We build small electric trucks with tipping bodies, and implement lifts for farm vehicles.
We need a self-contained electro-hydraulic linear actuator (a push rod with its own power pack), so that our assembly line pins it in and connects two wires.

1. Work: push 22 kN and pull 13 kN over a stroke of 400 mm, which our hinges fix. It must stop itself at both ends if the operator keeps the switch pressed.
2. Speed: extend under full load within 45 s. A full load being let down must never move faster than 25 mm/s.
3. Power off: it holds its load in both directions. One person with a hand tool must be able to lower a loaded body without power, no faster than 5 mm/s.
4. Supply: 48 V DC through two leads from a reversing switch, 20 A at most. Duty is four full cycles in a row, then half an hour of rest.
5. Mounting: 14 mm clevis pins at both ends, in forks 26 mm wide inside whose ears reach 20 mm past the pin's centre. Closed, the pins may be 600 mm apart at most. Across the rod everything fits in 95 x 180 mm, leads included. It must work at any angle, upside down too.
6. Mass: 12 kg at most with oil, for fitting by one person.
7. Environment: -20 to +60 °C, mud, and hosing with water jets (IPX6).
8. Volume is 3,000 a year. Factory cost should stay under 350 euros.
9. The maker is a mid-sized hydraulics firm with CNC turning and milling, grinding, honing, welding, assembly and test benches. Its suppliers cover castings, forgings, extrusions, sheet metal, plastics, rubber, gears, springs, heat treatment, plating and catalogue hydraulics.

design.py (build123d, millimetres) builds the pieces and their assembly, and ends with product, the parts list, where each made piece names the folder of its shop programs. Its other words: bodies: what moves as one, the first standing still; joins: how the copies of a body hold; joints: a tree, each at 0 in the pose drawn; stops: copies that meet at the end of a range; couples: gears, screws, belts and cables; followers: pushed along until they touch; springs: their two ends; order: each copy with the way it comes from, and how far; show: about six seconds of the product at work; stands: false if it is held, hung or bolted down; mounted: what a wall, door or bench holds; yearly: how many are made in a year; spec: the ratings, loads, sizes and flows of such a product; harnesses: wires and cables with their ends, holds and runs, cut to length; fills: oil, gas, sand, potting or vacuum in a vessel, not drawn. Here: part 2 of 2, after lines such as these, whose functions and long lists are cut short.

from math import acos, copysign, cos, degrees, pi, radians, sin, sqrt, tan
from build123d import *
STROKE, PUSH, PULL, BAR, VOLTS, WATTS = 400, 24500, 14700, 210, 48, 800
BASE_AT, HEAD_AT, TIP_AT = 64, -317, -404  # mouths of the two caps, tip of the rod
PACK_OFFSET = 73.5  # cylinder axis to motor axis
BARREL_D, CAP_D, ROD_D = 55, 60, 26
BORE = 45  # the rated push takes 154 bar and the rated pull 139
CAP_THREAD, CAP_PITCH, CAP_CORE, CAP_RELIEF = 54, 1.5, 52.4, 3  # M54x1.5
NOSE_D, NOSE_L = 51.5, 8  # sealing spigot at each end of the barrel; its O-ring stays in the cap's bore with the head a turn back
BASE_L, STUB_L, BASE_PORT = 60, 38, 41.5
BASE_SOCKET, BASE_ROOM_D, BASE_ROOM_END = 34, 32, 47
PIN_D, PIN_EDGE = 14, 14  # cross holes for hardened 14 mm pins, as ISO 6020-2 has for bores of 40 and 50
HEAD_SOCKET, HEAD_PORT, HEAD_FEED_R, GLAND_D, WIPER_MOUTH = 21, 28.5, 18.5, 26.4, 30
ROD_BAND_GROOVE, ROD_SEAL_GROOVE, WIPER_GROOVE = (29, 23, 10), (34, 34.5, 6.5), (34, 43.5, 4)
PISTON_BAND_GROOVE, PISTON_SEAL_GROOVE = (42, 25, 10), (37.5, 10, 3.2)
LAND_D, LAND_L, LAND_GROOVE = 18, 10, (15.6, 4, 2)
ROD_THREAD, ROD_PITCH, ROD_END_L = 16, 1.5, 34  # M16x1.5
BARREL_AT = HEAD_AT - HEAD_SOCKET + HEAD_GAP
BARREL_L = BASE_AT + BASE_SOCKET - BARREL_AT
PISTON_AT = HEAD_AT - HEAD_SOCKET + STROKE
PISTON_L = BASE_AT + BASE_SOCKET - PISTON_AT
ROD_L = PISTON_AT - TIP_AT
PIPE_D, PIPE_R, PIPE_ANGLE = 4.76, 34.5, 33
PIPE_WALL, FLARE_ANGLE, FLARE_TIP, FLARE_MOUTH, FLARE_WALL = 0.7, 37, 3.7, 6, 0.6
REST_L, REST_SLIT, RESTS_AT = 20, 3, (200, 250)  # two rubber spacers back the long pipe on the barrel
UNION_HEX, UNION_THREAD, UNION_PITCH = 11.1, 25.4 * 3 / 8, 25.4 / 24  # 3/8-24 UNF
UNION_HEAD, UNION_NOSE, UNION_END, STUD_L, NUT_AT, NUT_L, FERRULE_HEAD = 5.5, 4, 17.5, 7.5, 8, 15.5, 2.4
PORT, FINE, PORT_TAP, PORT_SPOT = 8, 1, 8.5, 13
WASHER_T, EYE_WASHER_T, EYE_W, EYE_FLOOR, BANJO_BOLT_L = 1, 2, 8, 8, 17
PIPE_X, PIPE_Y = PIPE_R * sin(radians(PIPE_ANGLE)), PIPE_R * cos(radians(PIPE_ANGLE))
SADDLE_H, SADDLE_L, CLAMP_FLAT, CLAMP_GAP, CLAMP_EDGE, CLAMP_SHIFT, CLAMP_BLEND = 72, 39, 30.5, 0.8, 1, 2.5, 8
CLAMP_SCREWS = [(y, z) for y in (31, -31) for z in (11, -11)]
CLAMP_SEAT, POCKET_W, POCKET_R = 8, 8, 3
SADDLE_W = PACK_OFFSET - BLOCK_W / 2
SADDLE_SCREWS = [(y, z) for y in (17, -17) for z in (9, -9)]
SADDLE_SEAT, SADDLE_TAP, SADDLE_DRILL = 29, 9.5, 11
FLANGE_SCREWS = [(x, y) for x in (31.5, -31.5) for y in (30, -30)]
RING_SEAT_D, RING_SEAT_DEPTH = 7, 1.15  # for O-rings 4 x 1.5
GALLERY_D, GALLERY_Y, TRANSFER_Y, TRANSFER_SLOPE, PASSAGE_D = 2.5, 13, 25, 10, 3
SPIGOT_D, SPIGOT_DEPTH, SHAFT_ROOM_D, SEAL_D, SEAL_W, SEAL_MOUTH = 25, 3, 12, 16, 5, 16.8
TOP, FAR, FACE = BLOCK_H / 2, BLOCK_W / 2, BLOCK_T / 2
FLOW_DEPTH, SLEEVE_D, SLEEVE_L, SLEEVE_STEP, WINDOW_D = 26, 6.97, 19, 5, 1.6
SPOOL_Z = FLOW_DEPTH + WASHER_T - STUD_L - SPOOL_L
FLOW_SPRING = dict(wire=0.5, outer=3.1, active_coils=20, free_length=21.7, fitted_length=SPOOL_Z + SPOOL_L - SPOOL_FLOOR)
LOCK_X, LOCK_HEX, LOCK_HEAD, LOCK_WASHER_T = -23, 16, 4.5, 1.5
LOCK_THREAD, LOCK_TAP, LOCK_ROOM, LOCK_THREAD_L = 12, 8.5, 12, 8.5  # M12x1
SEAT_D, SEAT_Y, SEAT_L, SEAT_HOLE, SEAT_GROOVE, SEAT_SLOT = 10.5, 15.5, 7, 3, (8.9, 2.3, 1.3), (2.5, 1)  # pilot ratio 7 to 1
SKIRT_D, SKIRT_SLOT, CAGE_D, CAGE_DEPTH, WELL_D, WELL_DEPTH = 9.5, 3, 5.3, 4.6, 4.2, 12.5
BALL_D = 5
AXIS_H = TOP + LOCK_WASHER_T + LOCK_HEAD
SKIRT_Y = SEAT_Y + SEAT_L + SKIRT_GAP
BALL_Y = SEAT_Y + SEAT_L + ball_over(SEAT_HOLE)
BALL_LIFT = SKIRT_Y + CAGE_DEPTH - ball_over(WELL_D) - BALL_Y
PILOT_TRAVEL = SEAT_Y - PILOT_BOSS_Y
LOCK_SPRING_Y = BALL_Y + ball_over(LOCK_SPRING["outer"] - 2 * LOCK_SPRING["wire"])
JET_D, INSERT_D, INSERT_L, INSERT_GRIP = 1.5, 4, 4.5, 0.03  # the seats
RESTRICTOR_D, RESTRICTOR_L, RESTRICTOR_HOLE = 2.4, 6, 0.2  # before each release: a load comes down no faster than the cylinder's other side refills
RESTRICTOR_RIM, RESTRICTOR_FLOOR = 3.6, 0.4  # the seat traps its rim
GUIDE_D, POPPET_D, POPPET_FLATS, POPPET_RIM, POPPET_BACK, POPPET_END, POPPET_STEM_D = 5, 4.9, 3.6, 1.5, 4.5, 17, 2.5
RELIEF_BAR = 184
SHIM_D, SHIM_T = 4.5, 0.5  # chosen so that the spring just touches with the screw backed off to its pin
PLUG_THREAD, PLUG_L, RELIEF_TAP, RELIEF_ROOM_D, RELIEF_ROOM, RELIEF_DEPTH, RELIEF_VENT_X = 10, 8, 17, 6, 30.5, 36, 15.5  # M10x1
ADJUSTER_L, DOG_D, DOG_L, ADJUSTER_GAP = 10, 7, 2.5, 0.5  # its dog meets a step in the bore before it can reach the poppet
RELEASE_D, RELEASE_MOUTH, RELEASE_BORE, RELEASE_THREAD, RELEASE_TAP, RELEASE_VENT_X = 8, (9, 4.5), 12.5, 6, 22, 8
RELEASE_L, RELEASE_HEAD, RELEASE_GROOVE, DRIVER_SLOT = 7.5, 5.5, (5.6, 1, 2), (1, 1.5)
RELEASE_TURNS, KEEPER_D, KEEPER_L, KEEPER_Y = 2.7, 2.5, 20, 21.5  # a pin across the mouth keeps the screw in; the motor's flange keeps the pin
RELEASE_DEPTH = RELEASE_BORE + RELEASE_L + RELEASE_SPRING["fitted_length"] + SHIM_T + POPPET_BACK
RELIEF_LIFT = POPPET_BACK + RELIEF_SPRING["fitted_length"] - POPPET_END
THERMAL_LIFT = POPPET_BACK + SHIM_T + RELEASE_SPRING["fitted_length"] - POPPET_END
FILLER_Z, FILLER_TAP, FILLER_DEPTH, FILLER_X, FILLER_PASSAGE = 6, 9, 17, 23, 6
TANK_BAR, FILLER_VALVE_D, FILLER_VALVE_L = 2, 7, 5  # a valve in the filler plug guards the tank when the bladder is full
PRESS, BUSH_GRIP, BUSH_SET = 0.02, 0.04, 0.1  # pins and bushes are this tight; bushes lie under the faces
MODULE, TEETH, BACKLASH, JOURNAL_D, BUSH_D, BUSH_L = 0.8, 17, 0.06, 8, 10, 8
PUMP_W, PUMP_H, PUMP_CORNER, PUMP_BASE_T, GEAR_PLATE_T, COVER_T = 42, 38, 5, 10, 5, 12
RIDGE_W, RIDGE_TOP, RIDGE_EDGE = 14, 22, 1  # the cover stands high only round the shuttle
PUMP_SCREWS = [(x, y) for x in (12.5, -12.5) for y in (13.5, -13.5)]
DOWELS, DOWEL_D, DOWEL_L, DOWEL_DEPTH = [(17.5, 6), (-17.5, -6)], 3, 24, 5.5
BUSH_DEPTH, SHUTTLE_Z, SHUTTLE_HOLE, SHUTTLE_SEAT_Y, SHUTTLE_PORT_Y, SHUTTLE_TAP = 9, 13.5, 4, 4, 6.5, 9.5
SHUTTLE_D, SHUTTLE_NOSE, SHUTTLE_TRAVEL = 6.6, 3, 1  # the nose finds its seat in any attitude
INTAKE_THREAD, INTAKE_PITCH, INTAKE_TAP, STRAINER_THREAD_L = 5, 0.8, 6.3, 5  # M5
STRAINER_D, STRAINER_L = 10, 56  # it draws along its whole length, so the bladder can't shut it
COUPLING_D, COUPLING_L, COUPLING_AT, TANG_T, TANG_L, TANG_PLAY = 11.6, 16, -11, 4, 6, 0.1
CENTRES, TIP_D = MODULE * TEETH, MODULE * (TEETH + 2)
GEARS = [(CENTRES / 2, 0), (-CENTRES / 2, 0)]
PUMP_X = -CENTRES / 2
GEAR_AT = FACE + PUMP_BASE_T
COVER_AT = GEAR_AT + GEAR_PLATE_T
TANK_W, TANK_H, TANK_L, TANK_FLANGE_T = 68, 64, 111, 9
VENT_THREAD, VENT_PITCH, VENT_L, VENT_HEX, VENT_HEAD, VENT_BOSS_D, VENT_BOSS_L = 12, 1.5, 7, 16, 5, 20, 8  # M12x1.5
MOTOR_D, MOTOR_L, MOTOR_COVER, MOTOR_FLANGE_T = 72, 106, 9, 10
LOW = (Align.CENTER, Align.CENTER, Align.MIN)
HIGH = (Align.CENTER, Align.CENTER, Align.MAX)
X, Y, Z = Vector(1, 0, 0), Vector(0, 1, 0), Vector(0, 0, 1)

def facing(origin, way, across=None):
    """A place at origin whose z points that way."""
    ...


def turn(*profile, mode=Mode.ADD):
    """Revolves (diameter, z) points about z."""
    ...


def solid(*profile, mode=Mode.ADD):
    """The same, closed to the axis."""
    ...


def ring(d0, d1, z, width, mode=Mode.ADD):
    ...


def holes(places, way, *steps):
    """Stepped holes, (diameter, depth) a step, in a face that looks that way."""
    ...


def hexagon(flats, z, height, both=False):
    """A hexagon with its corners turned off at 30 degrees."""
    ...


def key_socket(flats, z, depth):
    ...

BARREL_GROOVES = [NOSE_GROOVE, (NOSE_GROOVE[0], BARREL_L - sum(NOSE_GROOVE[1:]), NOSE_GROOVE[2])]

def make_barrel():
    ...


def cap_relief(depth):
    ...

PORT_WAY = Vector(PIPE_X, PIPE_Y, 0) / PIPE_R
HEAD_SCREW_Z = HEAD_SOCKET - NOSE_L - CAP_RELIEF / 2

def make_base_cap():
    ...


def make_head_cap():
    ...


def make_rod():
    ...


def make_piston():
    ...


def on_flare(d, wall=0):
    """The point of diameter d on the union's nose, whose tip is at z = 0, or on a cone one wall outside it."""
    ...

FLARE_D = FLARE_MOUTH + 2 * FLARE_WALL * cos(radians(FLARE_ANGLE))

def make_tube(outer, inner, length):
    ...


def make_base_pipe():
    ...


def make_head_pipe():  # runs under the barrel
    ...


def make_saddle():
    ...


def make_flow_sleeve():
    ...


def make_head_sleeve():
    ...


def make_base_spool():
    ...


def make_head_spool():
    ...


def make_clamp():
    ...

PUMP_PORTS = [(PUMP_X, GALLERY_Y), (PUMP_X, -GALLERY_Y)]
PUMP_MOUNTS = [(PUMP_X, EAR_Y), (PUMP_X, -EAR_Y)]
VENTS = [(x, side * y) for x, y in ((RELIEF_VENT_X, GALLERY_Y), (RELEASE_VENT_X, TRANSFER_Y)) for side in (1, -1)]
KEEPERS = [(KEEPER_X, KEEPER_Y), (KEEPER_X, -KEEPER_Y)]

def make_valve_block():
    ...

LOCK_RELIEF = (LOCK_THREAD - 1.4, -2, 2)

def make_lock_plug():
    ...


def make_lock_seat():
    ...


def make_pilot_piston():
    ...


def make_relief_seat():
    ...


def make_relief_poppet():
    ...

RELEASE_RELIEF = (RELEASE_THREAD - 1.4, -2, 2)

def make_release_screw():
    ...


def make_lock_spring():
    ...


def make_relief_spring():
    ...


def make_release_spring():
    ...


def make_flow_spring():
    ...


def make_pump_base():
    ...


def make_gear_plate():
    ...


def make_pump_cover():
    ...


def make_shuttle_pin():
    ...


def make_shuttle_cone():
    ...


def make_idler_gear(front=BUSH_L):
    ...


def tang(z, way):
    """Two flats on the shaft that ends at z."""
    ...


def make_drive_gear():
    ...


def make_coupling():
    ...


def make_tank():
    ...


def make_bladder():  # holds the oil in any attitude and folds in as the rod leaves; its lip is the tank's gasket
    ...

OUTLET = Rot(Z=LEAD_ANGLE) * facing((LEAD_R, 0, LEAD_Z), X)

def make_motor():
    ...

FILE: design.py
def make_motor_shaft():
    end = FACE + COUPLING_AT + TANG_L - 0.2
    with BuildPart() as part:
        solid((JOURNAL_D, -29.9), (JOURNAL_D, end))
        tang(end, Z)
    return part.part


def make_screw(d, length):
    head, key = {4: (7, 3), 5: (8.5, 4)}[d]
    with BuildPart() as part:
        solid((0.76 * d, -length), (d, 0.12 * d - length), (d, 0), (head, 0), (head, 0.9 * d), (0.9 * head, d))
        key_socket(key, d, 0.55 * d)
    return part.part


def make_button_screw(d, length):
    with BuildPart() as part:
        solid((0.76 * d, -length), (d, 0.12 * d - length), (d, 0))
        with BuildSketch(Plane.XZ):
            with BuildLine():
                rim = Polyline((0.38 * d, 0.55 * d), (0, 0.55 * d), (0, 0), (0.95 * d, 0), (0.95 * d, 0.08 * d))
                RadiusArc(rim @ 0, rim @ 1, 1.4 * d)
            make_face()
        revolve(axis=Axis.Z)
        key_socket(0.6 * d, 0.55 * d, 0.35 * d)
    return part.part


def make_adjuster():
    with BuildPart() as part:
        solid((DOG_D, 0), (DOG_D, DOG_L), (PLUG_THREAD - 1.2, DOG_L), (PLUG_THREAD, DOG_L + 0.6), (PLUG_THREAD, ADJUSTER_L))
        key_socket(5, ADJUSTER_L, 4)
    return part.part


def make_set_screw(d, length):
    with BuildPart() as part:
        solid((d - 1.2, -length), (d, 0.6 - length), (d, 0))
        key_socket(d / 2, 0, length / 2)
    return part.part


def make_plug():
    with BuildPart() as part:
        solid((PLUG_THREAD - 1.2, -PLUG_L), (PLUG_THREAD, 0.6 - PLUG_L), (PLUG_THREAD, 0), (14, 0), (14, 2.5), (13, 3))
        key_socket(5, 3, 5)
    return part.part


def make_filler_plug():
    with BuildPart() as part:
        add(make_plug())
        solid((FILLER_VALVE_D, -PLUG_L - FILLER_VALVE_L), (FILLER_VALVE_D, -PLUG_L))
        holes([(0, 0, 0)], Z, (PASSAGE_D, PLUG_L))  # the valve's outlet; it is drawn shut
    return part.part


def make_restrictor():
    with BuildPart() as part:
        Cylinder(RESTRICTOR_D / 2, RESTRICTOR_L, align=HIGH)
        Cylinder(RESTRICTOR_RIM / 2, RESTRICTOR_FLOOR, align=HIGH)
        holes([(0, 0, -RESTRICTOR_L)], -Z, (JET_D, RESTRICTOR_L - RESTRICTOR_FLOOR), (RESTRICTOR_HOLE, RESTRICTOR_L))  # without its screen
    return part.part


def make_pin(d, length):
    with BuildPart() as part:
        solid((0.8 * d, 0), (d, d / 10), (d, length - d / 10), (0.8 * d, length))
    return part.part


def make_o_ring(bore, cord):
    with BuildPart() as part:
        Torus((bore + cord) / 2, cord / 2)
    return part.part


def make_bush():
    with BuildPart() as part:
        end = [(JOURNAL_D, 0.6), (JOURNAL_D + 1, 0), (BUSH_D - 0.4, 0), (BUSH_D + BUSH_GRIP, 0.6)]
        turn(*end, *[(d, BUSH_L - z) for d, z in end[::-1]])
    return part.part


def make_ball():
    with BuildPart() as part:
        Sphere(BALL_D / 2)
    return part.part


def make_band(outer, inner, width):
    with BuildPart() as part:
        ring(inner, outer, 0.1, width - 0.2)
        Box(outer, 1, width, align=(Align.MIN, Align.CENTER, Align.MIN), mode=Mode.SUBTRACT)
    return part.part


def make_lip_seal(shaft, outer, width, grip):
    """A U section whose lips open toward z = 0 and are drawn unsqueezed."""
    middle, lip = (shaft + outer) / 2, (outer - shaft) / 4
    with BuildPart() as part:
        turn((shaft - 1, 0), (shaft + lip, 0), (middle, width / 2), (outer - lip, 0), (outer + grip, 0), (outer, width), (shaft + 0.2, width))
    return part.part


def make_wiper():
    d, _, width = WIPER_GROOVE
    with BuildPart() as part:
        turn((ROD_D + 0.6, 0), (d, 0), (d, width), (WIPER_MOUTH - 0.4, width), (ROD_D + 1, width + 2.5), (ROD_D - 0.8, width + 2.5))
    return part.part


def make_strainer():
    with BuildPart() as part:
        hexagon(8, 0, 3)
        solid((INTAKE_THREAD, -STRAINER_THREAD_L), (INTAKE_THREAD, 3), (STRAINER_D, 3), (STRAINER_D, STRAINER_L))
        fillet(part.edges().sort_by(Axis.Z)[-1], 3)
        solid((3, -STRAINER_THREAD_L), (3, 4), (STRAINER_D - 1, 4), (STRAINER_D - 1, STRAINER_L - 3), mode=Mode.SUBTRACT)
        for way in (X, Y):
            holes([way * STRAINER_D / 2 + Z * z for z in range(7, STRAINER_L - 5, 7)], way, (4, STRAINER_D))  # mesh all round
    return part.part


def make_vent():
    with BuildPart() as part:
        hexagon(VENT_HEX, 0, VENT_HEAD)
        solid((VENT_THREAD - 2, -VENT_L), (VENT_THREAD, 1 - VENT_L), (VENT_THREAD, 0))
        holes([(0, 0, -VENT_L)], -Z, (6, VENT_L + 2))  # up to its membrane; the slits round its head aren't drawn
    return part.part


def make_union():
    nose = [(d, UNION_END + z) for d, z in ((7.8, -UNION_NOSE), on_flare(7.8), on_flare(FLARE_TIP))]
    with BuildPart() as part:
        hexagon(UNION_HEX, 0, UNION_HEAD, both=True)
        solid((PORT - 1, -STUD_L), (PORT, 0.5 - STUD_L), (PORT, 1), (UNION_THREAD, 1), (UNION_THREAD, UNION_END - UNION_NOSE), *nose)
        Hole(PASSAGE_D / 2)
    return part.part


def make_ferrule():
    rim = on_flare(FLARE_D, FLARE_WALL)
    with BuildPart() as part:
        turn(on_flare(PIPE_D + 0.1, FLARE_WALL), rim, (8.3, rim[1]), (8.3, FERRULE_HEAD), (6, FERRULE_HEAD), (6, 7.5), (PIPE_D + 0.1, 7.5))
    return part.part


def make_union_nut():
    with BuildPart() as part:
        hexagon(UNION_HEX, 0, NUT_L, both=True)
        holes([(0, 0, 0)], -Z, (UNION_THREAD, UNION_END - NUT_AT + FERRULE_HEAD), (6.2, NUT_L))
    return part.part


def make_pipe_rest():
    with BuildPart() as part:
        ring(PIPE_D - 0.5, 2 * PIPE_R - BARREL_D, 0, REST_L)
        Box(PIPE_R, REST_SLIT, REST_L, align=(Align.MIN, Align.CENTER, Align.MIN), mode=Mode.SUBTRACT)
    return part.part


def make_banjo_eye():
    with BuildPart() as part:
        with BuildSketch(Plane.XZ):
            Circle(7)
            Rectangle(8, EYE_W, align=(Align.MIN, Align.CENTER), mode=Mode.INTERSECT)
        revolve(axis=Axis.Z)
        with Locations(facing((0, 0, 0), X, Y)):
            Cylinder(3.4, EYE_FLOOR + 6, align=LOW)
        holes([(EYE_FLOOR + 6, 0, 0)], X, (PIPE_D + 0.1, 6), (PASSAGE_D, EYE_FLOOR + 6))
        Hole(PORT / 2 + 0.05)
        Cylinder(5.3, 4, mode=Mode.SUBTRACT)
    return part.part


def make_banjo_bolt():
    with BuildPart() as part:
        hexagon(UNION_HEX, 0, 5, both=True)
        solid((PORT - 1, -BANJO_BOLT_L), (PORT, 0.5 - BANJO_BOLT_L), (PORT, 0))
        holes([(0, 0, -BANJO_BOLT_L)], -Z, (4, BANJO_BOLT_L - 3))
        holes([(PORT, 0, -WASHER_T - EYE_W / 2)], X, (2.5, 2 * PORT))
    return part.part


def make_washer(d, outer, thickness=WASHER_T):
    return make_tube(outer, d + 0.2, thickness)


def mid(sizes):
    """The middle of a groove."""
    return Pos(Z=sizes[1] + sizes[2] / 2)


# Places in the product
CYLINDER = facing((0, 0, AXIS_H), X, Y)
PACK = CYLINDER * Pos(PACK_OFFSET)
BASE = CYLINDER * Pos(Z=BASE_AT)
HEAD = CYLINDER * Pos(Z=HEAD_AT) * Rot(X=180)
BARREL = CYLINDER * Pos(Z=BARREL_AT)
PISTON = CYLINDER * Pos(Z=PISTON_AT)
PUMP = PACK * Pos(PUMP_X)
SIDES = (1, -1)  # line A, line B
LOCKS = [PACK * facing((LOCK_X, 0, 0), Y * s, Z) for s in SIDES]
RELIEFS = [PACK * facing((FAR - RELIEF_DEPTH, s * GALLERY_Y, 0), X) for s in SIDES]
THERMALS = [PACK * facing((FAR - RELEASE_DEPTH, s * TRANSFER_Y, 0), X) for s in SIDES]
RELEASES = [PACK * facing((FAR - RELEASE_BORE, s * TRANSFER_Y, 0), X) for s in SIDES]
PLUGS = [PACK * facing((FAR, y, z), X) for y, z in ((GALLERY_Y, 0), (-GALLERY_Y, 0), (0, FILLER_Z))]
SHUTTLE = [PUMP * facing((0, 0, COVER_AT + SHUTTLE_Z), Y * s) for s in SIDES]
UNIONS = [CYLINDER * facing((PIPE_X, s * PIPE_Y, s * (SADDLE_L / 2 + WASHER_T)), Z * s, X) for s in SIDES]
PIPES = [at * Pos(Z=UNION_END) for at in UNIONS]
FLOWS = [at * Pos(Z=-WASHER_T - FLOW_DEPTH) for at in UNIONS]
BANJOS = [cap * facing(PORT_WAY * PIPE_R + Z * z, PORT_WAY, -Z) for cap, z in ((BASE, BASE_PORT), (HEAD, HEAD_PORT))]
LEAD = PACK * Pos(Z=-FACE) * OUTLET
LEAD_WAY = [(x, PACK_OFFSET + FAR + 16, 6) for x in (-80, -30, 30)]
RING_Z = RING_SEAT_DEPTH / 2

if __name__ == "__main__":
    m4x16, m5x25, ball = make_screw(4, 16), make_button_screw(5, 25), make_ball()
    port_ring, washer, bush = make_o_ring(4, 1.5), make_washer(PORT, 11.5), make_bush()
    assembly = Compound(children=[
        BARREL * make_barrel(),  # Barrel-1
        BASE * make_base_cap(),  # Base cap-1
        HEAD * make_head_cap(),  # Head cap-1
        HEAD * facing((0, (NOSE_D - 0.05) / 2 + 4, HEAD_SCREW_Z), Y) * make_set_screw(4, 4),  # Head set screw-1
        *[BARREL * mid(g) * make_o_ring(48, 2) for g in BARREL_GROOVES],  # Cap O-ring
        HEAD * Pos(Z=ROD_BAND_GROOVE[1]) * make_band(ROD_BAND_GROOVE[0], ROD_D + 0.05, ROD_BAND_GROOVE[2]),  # Rod wear band-1
        HEAD * Pos(Z=ROD_SEAL_GROOVE[1] + 0.4) * make_lip_seal(ROD_D, ROD_SEAL_GROOVE[0], 5, 0.6),  # Rod seal-1
        HEAD * Pos(Z=ROD_SEAL_GROOVE[1] + 5.3) * make_band(ROD_SEAL_GROOVE[0], ROD_D + 0.1, 1.2),  # Backup ring-1
        HEAD * Pos(Z=WIPER_GROOVE[1]) * make_wiper(),  # Wiper-1
        PISTON * make_rod(),  # Rod-1
        PISTON * make_piston(),  # Piston-1
        PISTON * mid(LAND_GROOVE) * make_o_ring(15, 1.5),  # Rod O-ring-1
        PISTON * mid(PISTON_SEAL_GROOVE) * make_o_ring(37, 2.5),  # Energiser-1
        PISTON * Pos(Z=PISTON_SEAL_GROOVE[1] + 0.1) * make_tube(BORE + 0.4, BORE - 3.2, 3),  # Piston seal-1
        PISTON * Pos(Z=PISTON_BAND_GROOVE[1]) * make_band(BORE - 0.05, PISTON_BAND_GROOVE[0], PISTON_BAND_GROOVE[2]),  # Piston wear band-1
        CYLINDER * make_saddle(),  # Saddle-1
        CYLINDER * make_clamp(),  # Clamp-1
        *[CYLINDER * facing((-CLAMP_SEAT, y, z), -X) * m4x16 for y, z in CLAMP_SCREWS],  # Clamp screw
        *[CYLINDER * facing((SADDLE_SEAT, y, z), -X) * m4x16 for y, z in SADDLE_SCREWS],  # Saddle screw
        *[CYLINDER * facing((SADDLE_W - RING_Z, s * TRANSFER_Y, 0), X) * port_ring for s in SIDES],  # Transfer O-ring
        PACK * make_valve_block(),  # Valve block-1
        LOCKS[0] * make_pilot_piston(),  # Pilot piston-1
        *[at * Pos(Z=SEAT_Y) * make_lock_seat() for at in LOCKS],  # Lock seat
        *[at * Pos(Z=SEAT_Y) * mid(SEAT_GROOVE) * make_o_ring(8.5, 1) for at in LOCKS],  # Seat O-ring
        *[at * Pos(Z=BALL_Y) * ball for at in LOCKS],  # Lock ball
        *[at * Pos(Z=LOCK_SPRING_Y) * make_lock_spring() for at in LOCKS],  # Lock spring
        *[at * Pos(Z=TOP) * make_washer(LOCK_THREAD, 15.5, LOCK_WASHER_T) for at in LOCKS],  # Lock washer
        *[at * Pos(Z=TOP + LOCK_WASHER_T) * make_lock_plug() for at in LOCKS],  # Lock plug
        *[at * Pos(Z=-INSERT_L) * make_restrictor() for at in THERMALS],  # Restrictor
        *[at * make_relief_seat() for at in RELIEFS + THERMALS],  # Relief seat
        *[at * make_relief_poppet() for at in RELIEFS + THERMALS],  # Relief poppet
        *[at * Pos(Z=POPPET_BACK) * make_relief_spring() for at in RELIEFS],  # Relief spring
        *[at * Pos(Z=POPPET_END + RELIEF_LIFT) * make_adjuster() for at in RELIEFS],  # Relief adjuster
        *[at * make_washer(PLUG_THREAD, 13.5) for at in PLUGS],  # Plug washer
        *[at * Pos(Z=WASHER_T) * make_plug() for at in PLUGS[:2]],  # Relief plug
        PLUGS[2] * Pos(Z=WASHER_T) * make_filler_plug(),  # Filler plug-1
        *[at * Pos(Z=POPPET_BACK) * make_tube(SHIM_D, POPPET_STEM_D + 0.5, SHIM_T) for at in THERMALS],  # Release shim
        *[at * Pos(Z=POPPET_BACK + SHIM_T) * make_release_spring() for at in THERMALS],  # Release spring
        *[at * make_release_screw() for at in RELEASES],  # Release screw
        *[at * mid(RELEASE_GROOVE) * make_o_ring(5.5, 1.5) for at in RELEASES],  # Release O-ring
        *[PACK * Pos(*p, -FACE) * make_pin(KEEPER_D, KEEPER_L) for p in KEEPERS],  # Keeper pin
        PACK * facing((0, 0, FACE), -Z) * make_lip_seal(JOURNAL_D, SEAL_D, SEAL_W, 0.2),  # Shaft seal-1
        PUMP * Pos(Z=FACE) * make_pump_base(),  # Pump base-1
        PUMP * Pos(Z=GEAR_AT) * make_gear_plate(),  # Gear plate-1
        PUMP * Pos(Z=COVER_AT) * make_pump_cover(),  # Pump cover-1
        PUMP * Pos(*GEARS[0], GEAR_AT) * make_drive_gear(),  # Drive gear-1
        PUMP * Pos(*GEARS[1], GEAR_AT) * make_idler_gear(),  # Idler gear-1
        *[PUMP * Pos(*p, z) * bush for z in (GEAR_AT - BUSH_L - BUSH_SET, COVER_AT + BUSH_SET) for p in GEARS],  # Bush
        *[PUMP * Pos(*p, FACE - 4) * make_pin(DOWEL_D, DOWEL_L) for p in DOWELS],  # Dowel
        *[PUMP * Pos(*p, COVER_AT + COVER_T) * m5x25 for p in PUMP_SCREWS],  # Pump screw
        *[PACK * Pos(*p, GEAR_AT) * m4x16 for p in PUMP_MOUNTS],  # Pump mounting screw
        *[PACK * Pos(*p, FACE + RING_Z) * port_ring for p in PUMP_PORTS],  # Pump O-ring
        SHUTTLE[0] * make_shuttle_pin(),  # Shuttle pin-1
        *[at * Pos(Z=SHUTTLE_SEAT_Y + SHUTTLE_TRAVEL) * make_shuttle_cone() for at in SHUTTLE],  # Shuttle cone
        *[at * Pos(Z=PUMP_H / 2) * make_set_screw(PORT, PLUG_L) for at in SHUTTLE],  # Shuttle plug
        PUMP * Pos(Z=COVER_AT + RIDGE_TOP) * make_strainer(),  # Strainer-1
        PACK * Pos(Z=FACE) * make_bladder(),  # Bladder-1
        PACK * Pos(Z=FACE) * make_tank(),  # Tank-1
        *[PACK * Pos(*p, FACE + TANK_FLANGE_T) * m4x16 for p in FLANGE_SCREWS],  # Tank screw
        PACK * Pos(Z=FACE + TANK_L + VENT_BOSS_L) * make_vent(),  # Vent-1
        PACK * Pos(Z=COUPLING_AT) * make_coupling(),  # Coupling-1
        PACK * Pos(Z=SPIGOT_DEPTH - FACE - RING_Z) * make_o_ring(22, 1.5),  # Motor O-ring-1
        PACK * Pos(Z=-FACE) * make_motor(),  # Motor-1
        PACK * Pos(Z=-FACE) * Rot(Z=90) * make_motor_shaft(),  # Motor shaft-1
        *[PACK * facing((*p, -FACE - MOTOR_FLANGE_T), -Z) * m4x16 for p in FLANGE_SCREWS],  # Motor screw
        FLOWS[0] * make_flow_sleeve(),  # Flow sleeve-1
        FLOWS[1] * make_head_sleeve(),  # Head sleeve-1
        *[at * make_flow_spring() for at in FLOWS],  # Flow spring
        FLOWS[0] * Pos(Z=SPOOL_Z) * make_base_spool(),  # Base spool-1
        FLOWS[1] * Pos(Z=SPOOL_Z) * make_head_spool(),  # Head spool-1
        *[at * make_union() for at in UNIONS],  # Union
        *[at * Pos(Z=-WASHER_T) * washer for at in UNIONS],  # Union washer
        *[at * make_ferrule() for at in PIPES],  # Ferrule
        *[at * Pos(Z=NUT_AT) * make_union_nut() for at in UNIONS],  # Union nut
        PIPES[0] * make_base_pipe(),  # Base pipe-1
        PIPES[1] * make_head_pipe(),  # Head pipe-1
        *[PIPES[1] * Pos(Z=z) * make_pipe_rest() for z in RESTS_AT],  # Pipe rest
        *[at * make_banjo_eye() for at in BANJOS],  # Banjo eye
        *[at * Pos(Z=-EYE_W / 2 - EYE_WASHER_T) * make_washer(PORT, 12, EYE_WASHER_T) for at in BANJOS],  # Eye washer
        *[at * Pos(Z=EYE_W / 2) * washer for at in BANJOS],  # Banjo washer
        *[at * Pos(Z=EYE_W / 2 + WASHER_T) * make_banjo_bolt() for at in BANJOS],  # Banjo bolt
    ])


def made(name, material, finish, **more):
    return {name: {"folder": name.lower().replace(" ", "_"), "material": material, "finish": finish, **more}}


def bought(name, finish=None, material=None, **more):
    return {"bought": name, **({"finish": finish, "material": material} if finish else {}), **more}


def thread(male, d, pitch, start, end):
    """A thread between two points, or between two heights on z."""
    start, end = [(0, 0, p) if isinstance(p, (int, float)) else tuple(p) for p in (start, end)]
    return {"male": male, "d": d, "pitch": pitch, "from": start, "to": end}


def spot(place, z=0):
    return tuple((place * Pos(Z=z)).position)


def way_of(place):
    return tuple(place.z_axis.direction)


def copies(name, count):
    return [f"{name}-{k + 1}" for k in range(count)]


def put(names, way, travel=40):
    return {"put": [names] if isinstance(names, str) else names, "from": tuple(way), "travel": travel}


def group(name, first, *steps):
    return {"group": name, "steps": [{"put": [first]}, *steps]}


def slide(name, place, way, travel, **more):
    return {"name": name, "type": "slide", "on": "frame", "moves": name, "at": spot(place), "axis": tuple(way), "range": travel, **more}


BLACK, GOLD, STEEL = "#0c0c0d paint", "#b9a455 zinc", "mild steel S235"
SEAL = dict(finish="blue rubber", material="rubber PU")
MOTOR = "DC pump motor 48 V 800 W 3200 rpm IP66, square flange and tang, with thermal cut-out and leads"
LINES = [(1, "A", Z), (2, "B", -Z)]
SPOOLS = ["Base spool-1", "Head spool-1"]
SLEEVES = ["Flow sleeve-1", "Head sleeve-1"]
POPPET_LIFTS = [(f"{name} {line}", lift) for name, lift in (("relief", RELIEF_LIFT), ("thermal", THERMAL_LIFT)) for line in "AB"]
ROOMS = [spot(BASE, BASE_PORT), spot(BARREL * Pos(HEAD_FEED_R), 20)]  # behind the piston, round the rod
THREAD_LOCKED = [("Piston", 1, "Rod"), ("Base cap", 1, "Barrel"), ("Head cap", 1, "Barrel"), ("Head set screw", 1, "Head cap"), ("Clamp screw", 4, "Saddle"),
                 ("Strainer", 1, "Pump cover"), ("Shuttle plug", 2, "Pump cover"), ("Pump screw", 4, "Pump base"), ("Pump mounting screw", 2, "Valve block"),
                 *[(f"{name} screw", 4, "Valve block") for name in ("Saddle", "Tank", "Motor")]]
BANJO_WAYS = [Vector(way_of(at)) for at in BANJOS]

product = {
    "name": "Electro-hydraulic linear actuator",
    "yearly": 3000,
    "pieces": {
        **made("Barrel", "structural steel S355", BLACK, inside="steel", threads=[
            thread(True, CAP_THREAD, CAP_PITCH, NOSE_L + CAP_RELIEF, HEAD_SOCKET),
            thread(True, CAP_THREAD, CAP_PITCH, BARREL_L - BASE_SOCKET, BARREL_L - NOSE_L - CAP_RELIEF)]),
        **made("Base cap", "steel C45", BLACK, threads=[thread(False, CAP_THREAD, CAP_PITCH, 0, cap_relief(BASE_SOCKET)[1])]),
        **made("Head cap", "steel C45", BLACK, threads=[thread(False, CAP_THREAD, CAP_PITCH, 0, cap_relief(HEAD_SOCKET)[1])]),
        **made("Rod", "steel C45", "chrome", threads=[thread(True, ROD_THREAD, ROD_PITCH, LAND_L + 2, ROD_END_L)]),
        **made("Piston", "steel C45", "steel", threads=[thread(False, ROD_THREAD, ROD_PITCH, LAND_L + 1, PISTON_L)]),
        **made("Saddle", "aluminium 6061-T6", BLACK),
        **made("Clamp", "aluminium 6061-T6", BLACK),
        **made("Valve block", "aluminium 6061-T6", "aluminium", threads=[
            *[thread(False, LOCK_THREAD, FINE, (LOCK_X, s * TOP, 0), (LOCK_X, s * (TOP - LOCK_TAP), 0)) for s in SIDES],
            *[thread(False, RELEASE_THREAD, FINE, (FAR - RELEASE_BORE, s * TRANSFER_Y, 0), (FAR - RELEASE_TAP, s * TRANSFER_Y, 0)) for s in SIDES]]),
        **made("Lock plug", "free-cutting steel 11SMnPb30", "zinc steel", threads=[thread(True, LOCK_THREAD, FINE, LOCK_RELIEF[1], -LOCK_THREAD_L)]),
        **made("Lock seat", "alloy steel 42CrMo4", "steel"),
        **made("Pilot piston", "alloy steel 42CrMo4", "steel"),
        **made("Relief seat", "alloy steel 42CrMo4", "steel"),
        **made("Relief poppet", "alloy steel 42CrMo4", "steel"),
        **made("Release screw", "stainless steel 303", "stainless steel", threads=[thread(True, RELEASE_THREAD, FINE, -RELEASE_L, RELEASE_RELIEF[1])]),
        **made("Shuttle cone", "alloy steel 42CrMo4", "steel"),
        **made("Shuttle pin", "alloy steel 42CrMo4", "steel"),
        **made("Flow sleeve", "alloy steel 42CrMo4", "steel"),
        **made("Head sleeve", "alloy steel 42CrMo4", "steel"),
        **made("Base spool", "alloy steel 42CrMo4", "steel"),
        **made("Head spool", "alloy steel 42CrMo4", "steel"),
        **made("Flow spring", "spring steel", "steel"),
        **made("Release spring", "spring steel", "steel"),
        **made("Lock spring", "spring steel", "steel"),
        **made("Relief spring", "spring steel", "steel"),
        **made("Pump base", "ductile iron", "cast iron"),
        **made("Gear plate", "ductile iron", "cast iron"),
        **made("Pump cover", "ductile iron", "cast iron"),
        **made("Drive gear", "case-hardening steel 16MnCr5", "steel"),
        **made("Idler gear", "case-hardening steel 16MnCr5", "steel"),
        **made("Coupling", "alloy steel 42CrMo4", "steel"),
        **made("Tank", "aluminium A380", BLACK),
        **made("Bladder", "rubber NBR", "black rubber"),
        **made("Base pipe", "structural steel S355", GOLD, set=True),
        **made("Head pipe", "structural steel S355", GOLD, set=True),
        "Motor": bought(MOTOR, BLACK, STEEL, grams=2100),
        "Motor shaft": bought(MOTOR, "steel", "steel C45", grams=20),
        "Rod seal": bought("U-cup rod seal 26 x 34 x 5, polyurethane, turned to order", **SEAL),
        "Piston seal": bought("piston seal ring 45 x 37.5 x 3.2, polyurethane", **SEAL),
        "Wiper": bought("rod wiper 26 x 34 x 4/6.5, NBR, turned to order", "black rubber", "rubber NBR"),
        "Shaft seal": bought("rotary shaft seal 8 x 16 x 5, NBR, pressure type 5 bar", "black rubber", "rubber NBR"),
        "Backup ring": bought("split backup ring 26 x 34 x 1, PTFE", "white plastic", "PTFE", flexible=True),
        "Rod wear band": bought("split wear band 26 x 29 x 10", "tan plastic", "acetal (POM)", flexible=True),
        "Piston wear band": bought("split wear band 42 x 45 x 10", "tan plastic", "acetal (POM)", flexible=True),
        "Bush": bought("PTFE-lined wrapped bronze bush 8 x 10 x 8", "bronze", "phosphor bronze"),
        "Strainer": bought(f"screw-in tube strainer M5, {STRAINER_D} x {STRAINER_L}, 100 mesh", "brass", "brass C360", threads=[thread(True, INTAKE_THREAD, INTAKE_PITCH, 0, -STRAINER_THREAD_L)]),
        "Vent": bought("screw-in membrane vent M12x1.5 with O-ring, IP66, at least 0.7 l/min at 0.05 bar", "stainless steel", "stainless steel 303",
                       threads=[thread(True, VENT_THREAD, VENT_PITCH, 0, -VENT_L)]),
        "Pipe rest": bought(f"slit rubber spacer for 3/16 in tube, 14 x {REST_L}, 90 Shore", "black rubber", "rubber NBR"),
        "Union": bought("steel adaptor, SAE J514 37 degree flare size 3 (3/8-24) to M8x1 stud, 250 bar", GOLD, STEEL,
                        threads=[thread(True, PORT, FINE, 0, -STUD_L), thread(True, UNION_THREAD, UNION_PITCH, UNION_HEAD, UNION_END - UNION_NOSE)]),
        "Union nut": bought("SAE J514 flare nut size 3, 3/8-24, 345 bar", GOLD, STEEL, threads=[thread(False, UNION_THREAD, UNION_PITCH, 0, 8)]),
        "Ferrule": bought("SAE J514 flare sleeve size 3, for 3/16 in tube", GOLD, STEEL),
        "Banjo eye": bought("DIN 7642 banjo eye 8 for 3/16 in tube", GOLD, STEEL),  # bought bare, and plated with its pipe
        "Banjo bolt": bought("DIN 7643 banjo bolt M8x1", GOLD, STEEL, threads=[thread(True, PORT, FINE, 8 - BANJO_BOLT_L, -BANJO_BOLT_L)]),
        "Relief adjuster": bought("DIN 915 dog point set screw M10x1 x 10 with locking patch", "blackened steel", STEEL, threads=[thread(True, PLUG_THREAD, FINE, ADJUSTER_L, DOG_L)]),
        "Release shim": bought("shim washer 3 x 4.5, 0.1 to 1 thick", "steel", "spring steel"),
        "Shuttle plug": bought("DIN 906 sealing plug M8x1", "zinc steel", STEEL, threads=[thread(True, PORT, FINE, 0, -PLUG_L)]),  # its taper is drawn straight
        **{name: bought(kind, "zinc steel", STEEL, threads=[thread(True, PLUG_THREAD, FINE, 0, -PLUG_L)])
           for name, kind in (("Relief plug", "DIN 908 screw plug M10x1"), ("Filler plug", f"filler plug M10x1 with relief valve, opens at {TANK_BAR} bar"))},
        "Restrictor": bought(f"flanged orifice insert {RESTRICTOR_D} x {RESTRICTOR_L} with screen, hole {RESTRICTOR_HOLE}", "stainless steel", "stainless steel 303"),
        **{f"{name} washer": bought(f"DIN 7603 aluminium sealing ring {size}", "aluminium", "aluminium 1050-H14")
           for name, size in (("Lock", "12 x 15.5 x 1.5"), ("Plug", "10 x 13.5 x 1"), ("Union", "8 x 11.5 x 1"))},
        **{f"{name} washer": bought(f"copper sealing ring {size}", "#a8864e copper", "copper") for name, size in (("Banjo", "8 x 11.5 x 1"), ("Eye", "8 x 12 x 2"))},
        # O-rings are NBR, 90 Shore where they hold the line's pressure.
        **{f"{name} O-ring": bought(f"ORING {size}")
           for name, size in (("Cap", "48x2"), ("Rod", "15x1.5"), ("Transfer", "4x1.5"), ("Pump", "4x1.5"), ("Motor", "22x1.5"), ("Release", "5.5x1.5"), ("Seat", "8.5x1"))},
        "Energiser": bought("ORING 37x2.5"),
        **{f"{name} screw": bought("ISO4762 M4x16", "stainless steel", "stainless steel 304") for name in ("Clamp", "Saddle", "Tank", "Motor")},
        "Head set screw": bought("ISO4026 M4x4", "stainless steel", "stainless steel 304"),
        "Pump mounting screw": bought("ISO4762 M4x16"), "Pump screw": bought("ISO7380 M5x25"),
        "Dowel": bought(f"ISO2338 {DOWEL_D}x{DOWEL_L}"), "Keeper pin": bought(f"ISO2338 {KEEPER_D}x{KEEPER_L}", "stainless steel", "stainless steel 304"),
        "Lock ball": bought(f"BALL {BALL_D}"),
    },
    "bodies": {
        "frame": ["Barrel-1"],
        "rod": ["Rod-1", "Piston-1", "Rod O-ring-1", "Energiser-1", "Piston seal-1", "Piston wear band-1"],
        "motor": ["Motor shaft-1", "Coupling-1", "Drive gear-1"],
        "idler": ["Idler gear-1"],
        "pilot": ["Pilot piston-1"],
        "shuttle": ["Shuttle pin-1", *copies("Shuttle cone", 2)],
        **{f"release {line}": [f"Release screw-{k}", f"Release O-ring-{k}"] for k, line, _ in LINES},
        **{f"thermal {line}": [f"Relief poppet-{k + 2}", f"Release shim-{k}"] for k, line, _ in LINES},
        **{f"flow {line}": [SPOOLS[k - 1]] for k, line, _ in LINES},
        **{f"lock {line}": [f"Lock ball-{k}"] for k, line, _ in LINES},
        **{f"relief {line}": [f"Relief poppet-{k}"] for k, line, _ in LINES},
    },
    "joins": [
        ["Clamp-1", "Barrel-1", "clamp"], ["Saddle-1", "Barrel-1", "clamp"],
        *[[copy, f"{host}-1", "glue"] for name, count, host in THREAD_LOCKED for copy in copies(name, count)],  # thread locker
        ["Shaft seal-1", "Valve block-1", "press"], *[[rest, "Head pipe-1", "press"] for rest in copies("Pipe rest", 2)],
        *[[f"Bush-{k + 1}", plate, "press"] for k, plate in enumerate(["Pump base-1"] * 2 + ["Pump cover-1"] * 2)],
        *[[dowel, "Pump base-1", "press"] for dowel in copies("Dowel", 2)],
        *[[part, "Shuttle pin-1", "press"] for part in copies("Shuttle cone", 2)],
        ["Banjo eye-1", "Base pipe-1", "solder"], ["Banjo eye-2", "Head pipe-1", "solder"],  # silver braze, by torch
        *[[seat, "Valve block-1", "press"] for seat in copies("Lock seat", 2) + copies("Relief seat", 4)],
        *[[sleeve, "Saddle-1", "glue"] for sleeve in SLEEVES],  # retaining compound
    ],
    "joints": [
        slide("rod", PISTON, -X, [0, STROKE], holds_by="load"),  # oil moves it, and oil shut in by the lock balls holds it
        {"name": "motor", "type": "hinge", "on": "frame", "moves": "motor", "at": spot(PACK, GEAR_AT), "axis": (1, 0, 0)},
        {"name": "idler", "type": "hinge", "on": "frame", "moves": "idler", "at": spot(PACK * Pos(-CENTRES), GEAR_AT), "axis": (1, 0, 0)},
        slide("pilot", LOCKS[0], Z, [-PILOT_TRAVEL, PILOT_TRAVEL], holds_by="load"),
        slide("shuttle", SHUTTLE[0], Z, [-SHUTTLE_TRAVEL, SHUTTLE_TRAVEL], holds_by="load"),
        *[slide(f"lock {line}", LOCKS[k - 1] * Pos(Z=BALL_Y), way, [0, BALL_LIFT]) for k, line, way in LINES],
        *[slide(f"relief {line}", RELIEFS[k - 1], Y, [0, RELIEF_LIFT], holds_by="load") for k, line, _ in LINES],
        *[slide(f"thermal {line}", THERMALS[k - 1], Y, [0, THERMAL_LIFT], holds_by="load") for k, line, _ in LINES],
        *[slide(f"flow {line}", FLOWS[k - 1] * Pos(Z=SPOOL_Z), -X * way.Z, [0, SPOOL_Z - SLEEVE_STEP], holds_by="load") for k, line, way in LINES],
        *[slide(f"release {line}", RELEASES[k - 1], Y, [0, RELEASE_TURNS * 360], type="screw", pitch=FINE) for k, line, _ in LINES],
    ],
    "stops": [
        {"joint": "rod", "at": 0, "between": ["Piston-1", "Base cap-1"]},
        {"joint": "rod", "at": STROKE, "between": ["Piston-1", "Head cap-1"]},
        *[stop for k, line, way in LINES for stop in (
            {"joint": "pilot", "at": way.Z * PILOT_TRAVEL, "between": ["Pilot piston-1", f"Lock seat-{k}"]},
            {"joint": "shuttle", "at": -way.Z * SHUTTLE_TRAVEL, "between": [f"Shuttle cone-{k}", "Pump cover-1"]},
            {"joint": f"release {line}", "at": 0, "between": [f"Release screw-{k}", "Valve block-1"]},
            {"joint": f"release {line}", "at": RELEASE_TURNS * 360, "between": [f"Release screw-{k}", f"Keeper pin-{k}"]},
            {"joint": f"thermal {line}", "at": 0, "between": [f"Relief poppet-{k + 2}", f"Relief seat-{k + 2}"]},
            {"joint": f"thermal {line}", "at": THERMAL_LIFT, "between": [f"Relief poppet-{k + 2}", f"Release screw-{k}"]},
            {"joint": f"flow {line}", "at": 0, "between": [SPOOLS[k - 1], f"Union-{k}"]},
            {"joint": f"flow {line}", "at": SPOOL_Z - SLEEVE_STEP, "between": [SPOOLS[k - 1], SLEEVES[k - 1]]},
            {"joint": f"relief {line}", "at": 0, "between": [f"Relief poppet-{k}", f"Relief seat-{k}"]},
            {"joint": f"relief {line}", "at": RELIEF_LIFT, "between": [f"Relief poppet-{k}", f"Relief adjuster-{k}"]})],
    ],
    "couples": [{"follows": "idler", "drive": "motor", "ratio": -1, "between": ["Idler gear-1", "Drive gear-1"]}],
    "followers": [{"joint": f"lock {line}", "between": [f"Lock ball-{k}", "Pilot piston-1"], "toward": -1} for k, line, _ in LINES],  # oil lifts them too
    "springs": [spring for k, line, _ in LINES for spring in (
        {"copy": f"Lock spring-{k}", "from": [f"lock {line}", spot(LOCKS[k - 1], LOCK_SPRING_Y)], "to": ["frame", spot(LOCKS[k - 1], SKIRT_Y + WELL_DEPTH)]},
        {"copy": f"Flow spring-{k}", "from": ["frame", spot(FLOWS[k - 1])], "to": [f"flow {line}", spot(FLOWS[k - 1], FLOW_SPRING["fitted_length"])]},
        {"copy": f"Release spring-{k}", "from": [f"thermal {line}", spot(THERMALS[k - 1], POPPET_BACK + SHIM_T)], "to": [f"release {line}", spot(RELEASES[k - 1], -RELEASE_L)]},
        {"copy": f"Relief spring-{k}", "from": [f"relief {line}", spot(RELIEFS[k - 1], POPPET_BACK)], "to": ["frame", spot(RELIEFS[k - 1], POPPET_END + RELIEF_LIFT)]})],
    "order": [
        {"put": ["Barrel-1"]}, put("Cap O-ring-1", -X), put("Cap O-ring-2", X), put("Base cap-1", X),
        group("head", "Head cap-1", put("Rod wear band-1", X), put("Backup ring-1", -X), put("Rod seal-1", X), put("Wiper-1", -X)),  # each is folded in
        group("piston", "Piston-1", put("Energiser-1", -X), put("Piston seal-1", -X), put("Piston wear band-1", X)),
        group("rod", "Rod-1", put("Rod O-ring-1", X), put("@head", X, 480), put("@piston", X)),
        put("@rod", -X, 450),
        group("cover", "Pump cover-1", put(["Bush-3", "Bush-4"], -X), put("Shuttle pin-1", Z), put("Strainer-1", X),
              *[put(f"{name}-{k}", way) for name in ("Shuttle cone", "Shuttle plug") for k, _, way in LINES]),
        group("pump", "Pump base-1", put(["Bush-1", "Bush-2"], X), put(copies("Dowel", 2), X), put("Gear plate-1", X), put("Drive gear-1", X), put("Idler gear-1", X),
              put("@cover", X), put(copies("Pump screw", 4), X), put(copies("Pump O-ring", 2), -X)),
        *[group(f"seat {line}", f"Lock seat-{k}", put(f"Seat O-ring-{k}", way)) for k, line, way in LINES],

        *[group(f"release {line}", f"Release screw-{k}", put(f"Release O-ring-{k}", Y)) for k, line, _ in LINES],
        group("pack", "Valve block-1", put("Pilot piston-1", Z, 60),
              *[put(name, way) for k, line, way in LINES for name in (f"@seat {line}", f"Lock ball-{k}", f"Lock spring-{k}", f"Lock washer-{k}", f"Lock plug-{k}")],
              put(copies("Restrictor", 2), Y, 60), put(copies("Relief seat", 4), Y, 50), put(copies("Relief poppet", 4), Y, 50),
              *[put(copies(name, 2), Y) for name in ("Relief spring", "Relief adjuster", "Release shim", "Release spring")],
              put("@release A", Y), put("@release B", Y), put(copies("Keeper pin", 2), -X),
              put(copies("Plug washer", 3), Y), put([*copies("Relief plug", 2), "Filler plug-1"], Y),
              put("Shaft seal-1", X), put("@pump", X), put(copies("Pump mounting screw", 2), X),
              put("Bladder-1", X, 120), put("Tank-1", X, 120), put(copies("Tank screw", 4), X, 120), put("Vent-1", X),
              put("Coupling-1", -X), put("Motor O-ring-1", -X), put(["Motor-1", "Motor shaft-1"], -X), put(copies("Motor screw", 4), -X, 120),
              put(copies("Transfer O-ring", 2), -Y), put("Saddle-1", -Y), put(copies("Saddle screw", 4), -Y),
              *[put(name, X * way.Z, 120) for k, _, way in LINES for name in (SLEEVES[k - 1], f"Flow spring-{k}", SPOOLS[k - 1], f"Union washer-{k}", f"Union-{k}")]),
        put("@pack", Y, 60), put("Clamp-1", -Y), put(copies("Clamp screw", 4), -Y),  # the pack is slid and turned to suit the base pipe
        put("Head set screw-1", -Z),
        *[step for k, pipe, way, rests in ((1, "Base pipe-1", X, []), (2, "Head pipe-1", -X, copies("Pipe rest", 2))) for step in (
            group(f"tube {k}", pipe, put(f"Banjo eye-{k}", way)),
            group(f"pipe {k}", f"Union nut-{k}", put(f"Ferrule-{k}", -way), put(f"@tube {k}", way), *[put(rest, -Y) for rest in rests]),
            put(f"Eye washer-{k}", BANJO_WAYS[k - 1]),
            {"put": [f"@pipe {k}"], "path": [tuple(way * 10), tuple(BANJO_WAYS[k - 1] * 60)]},
            put(f"Banjo washer-{k}", BANJO_WAYS[k - 1]), put(f"Banjo bolt-{k}", BANJO_WAYS[k - 1]))],
    ],
    "show": [
        {"move": {"pilot": -PILOT_TRAVEL, "shuttle": -SHUTTLE_TRAVEL, "motor": 180}, "seconds": 0.3},
        {"move": {"rod": STROKE, "motor": 2880}, "seconds": 3, "steady": True},
        {"move": {"pilot": PILOT_TRAVEL, "shuttle": SHUTTLE_TRAVEL, "motor": 2700}, "seconds": 0.5},
        {"move": {"rod": 0, "motor": 0}, "seconds": 2, "steady": True},
        {"move": {"pilot": 0, "shuttle": 0}, "seconds": 0.2},
    ],
    "harnesses": [{
        "name": "Motor leads",
        "ends": {"motor": {"on": "Motor-1", "by": "lead", "at": spot(LEAD), "out": way_of(LEAD), "row": (1, 0, 0)},
                 "supply": {"by": "open", "at": LEAD_WAY[-1], "out": (-1, 0, 0)}},  # to the vehicle's fused reversing switch
        "runs": [["motor", 157, *LEAD_WAY[:-1], "supply"]],
        "wires": [["M+", "motor.1", "supply.1", "2.5 mm2 red", WATTS / VOLTS], ["M-", "motor.2", "supply.2", "2.5 mm2 black", WATTS / VOLTS]]}],
    "fills": [{"in": "Bladder-1", "of": "mineral oil", "litres": 0.285}, {"in": "Barrel-1", "of": "mineral oil", "litres": 0.435}],
    "stands": False, "mounted": ["Base cap-1"],
    "spec": {
        "volts": VOLTS, "watts": WATTS, "size": [BASE_AT + BASE_L + STUB_L - TIP_AT, None, None],
        "ip": 66,  # rated IPX6: water jets only
        "mates": [["Base cap-1", f"clevis pin {PIN_D}"], ["Rod-1", f"clevis pin {PIN_D}"]],
        "work": [{"drive": "rod", "by": "fluid", "out": "rod", "travel": STROKE, "newtons": PUSH, "rated": RELIEF_BAR / 10 * pi * BORE**2 / 4}],
        "loads": [{"on": "Rod-1", "newtons": force, "way": (way, 0, 0), "at": spot(PISTON, PIN_EDGE - ROD_L)} for force, way in ((PUSH, 1), (PULL, -1))]
        + [{"in": copy, "bar": BAR} for copy in ("Barrel-1", "Base pipe-1", "Head pipe-1")] + [{"joint": "motor", "newton_metres": 1.2}],
        "flows": [  # out of the cylinder past a piloted lock ball; from the pump over a relief; from a locked line over its thermal relief
            *[{"of": "oil", "bar": BAR, "in": room, "out": spot(PACK * Pos(*port), GEAR_AT - 2), "open": {"pilot": way.Z * PILOT_TRAVEL}, "shut": {"pilot": 0}, "bore": 0.8}
              for port, room, (_, _, way) in zip(PUMP_PORTS, ROOMS, LINES)],
            *[{"of": "oil", "bar": BAR, "in": spot(at, -INSERT_L - 2), "out": spot(PACK * Pos(*vent), FACE - 2), "open": {valve: lift}, "shut": {valve: 0}}
              for at, vent, (valve, lift) in zip(RELIEFS + THERMALS, VENTS, POPPET_LIFTS)]],
    },
}
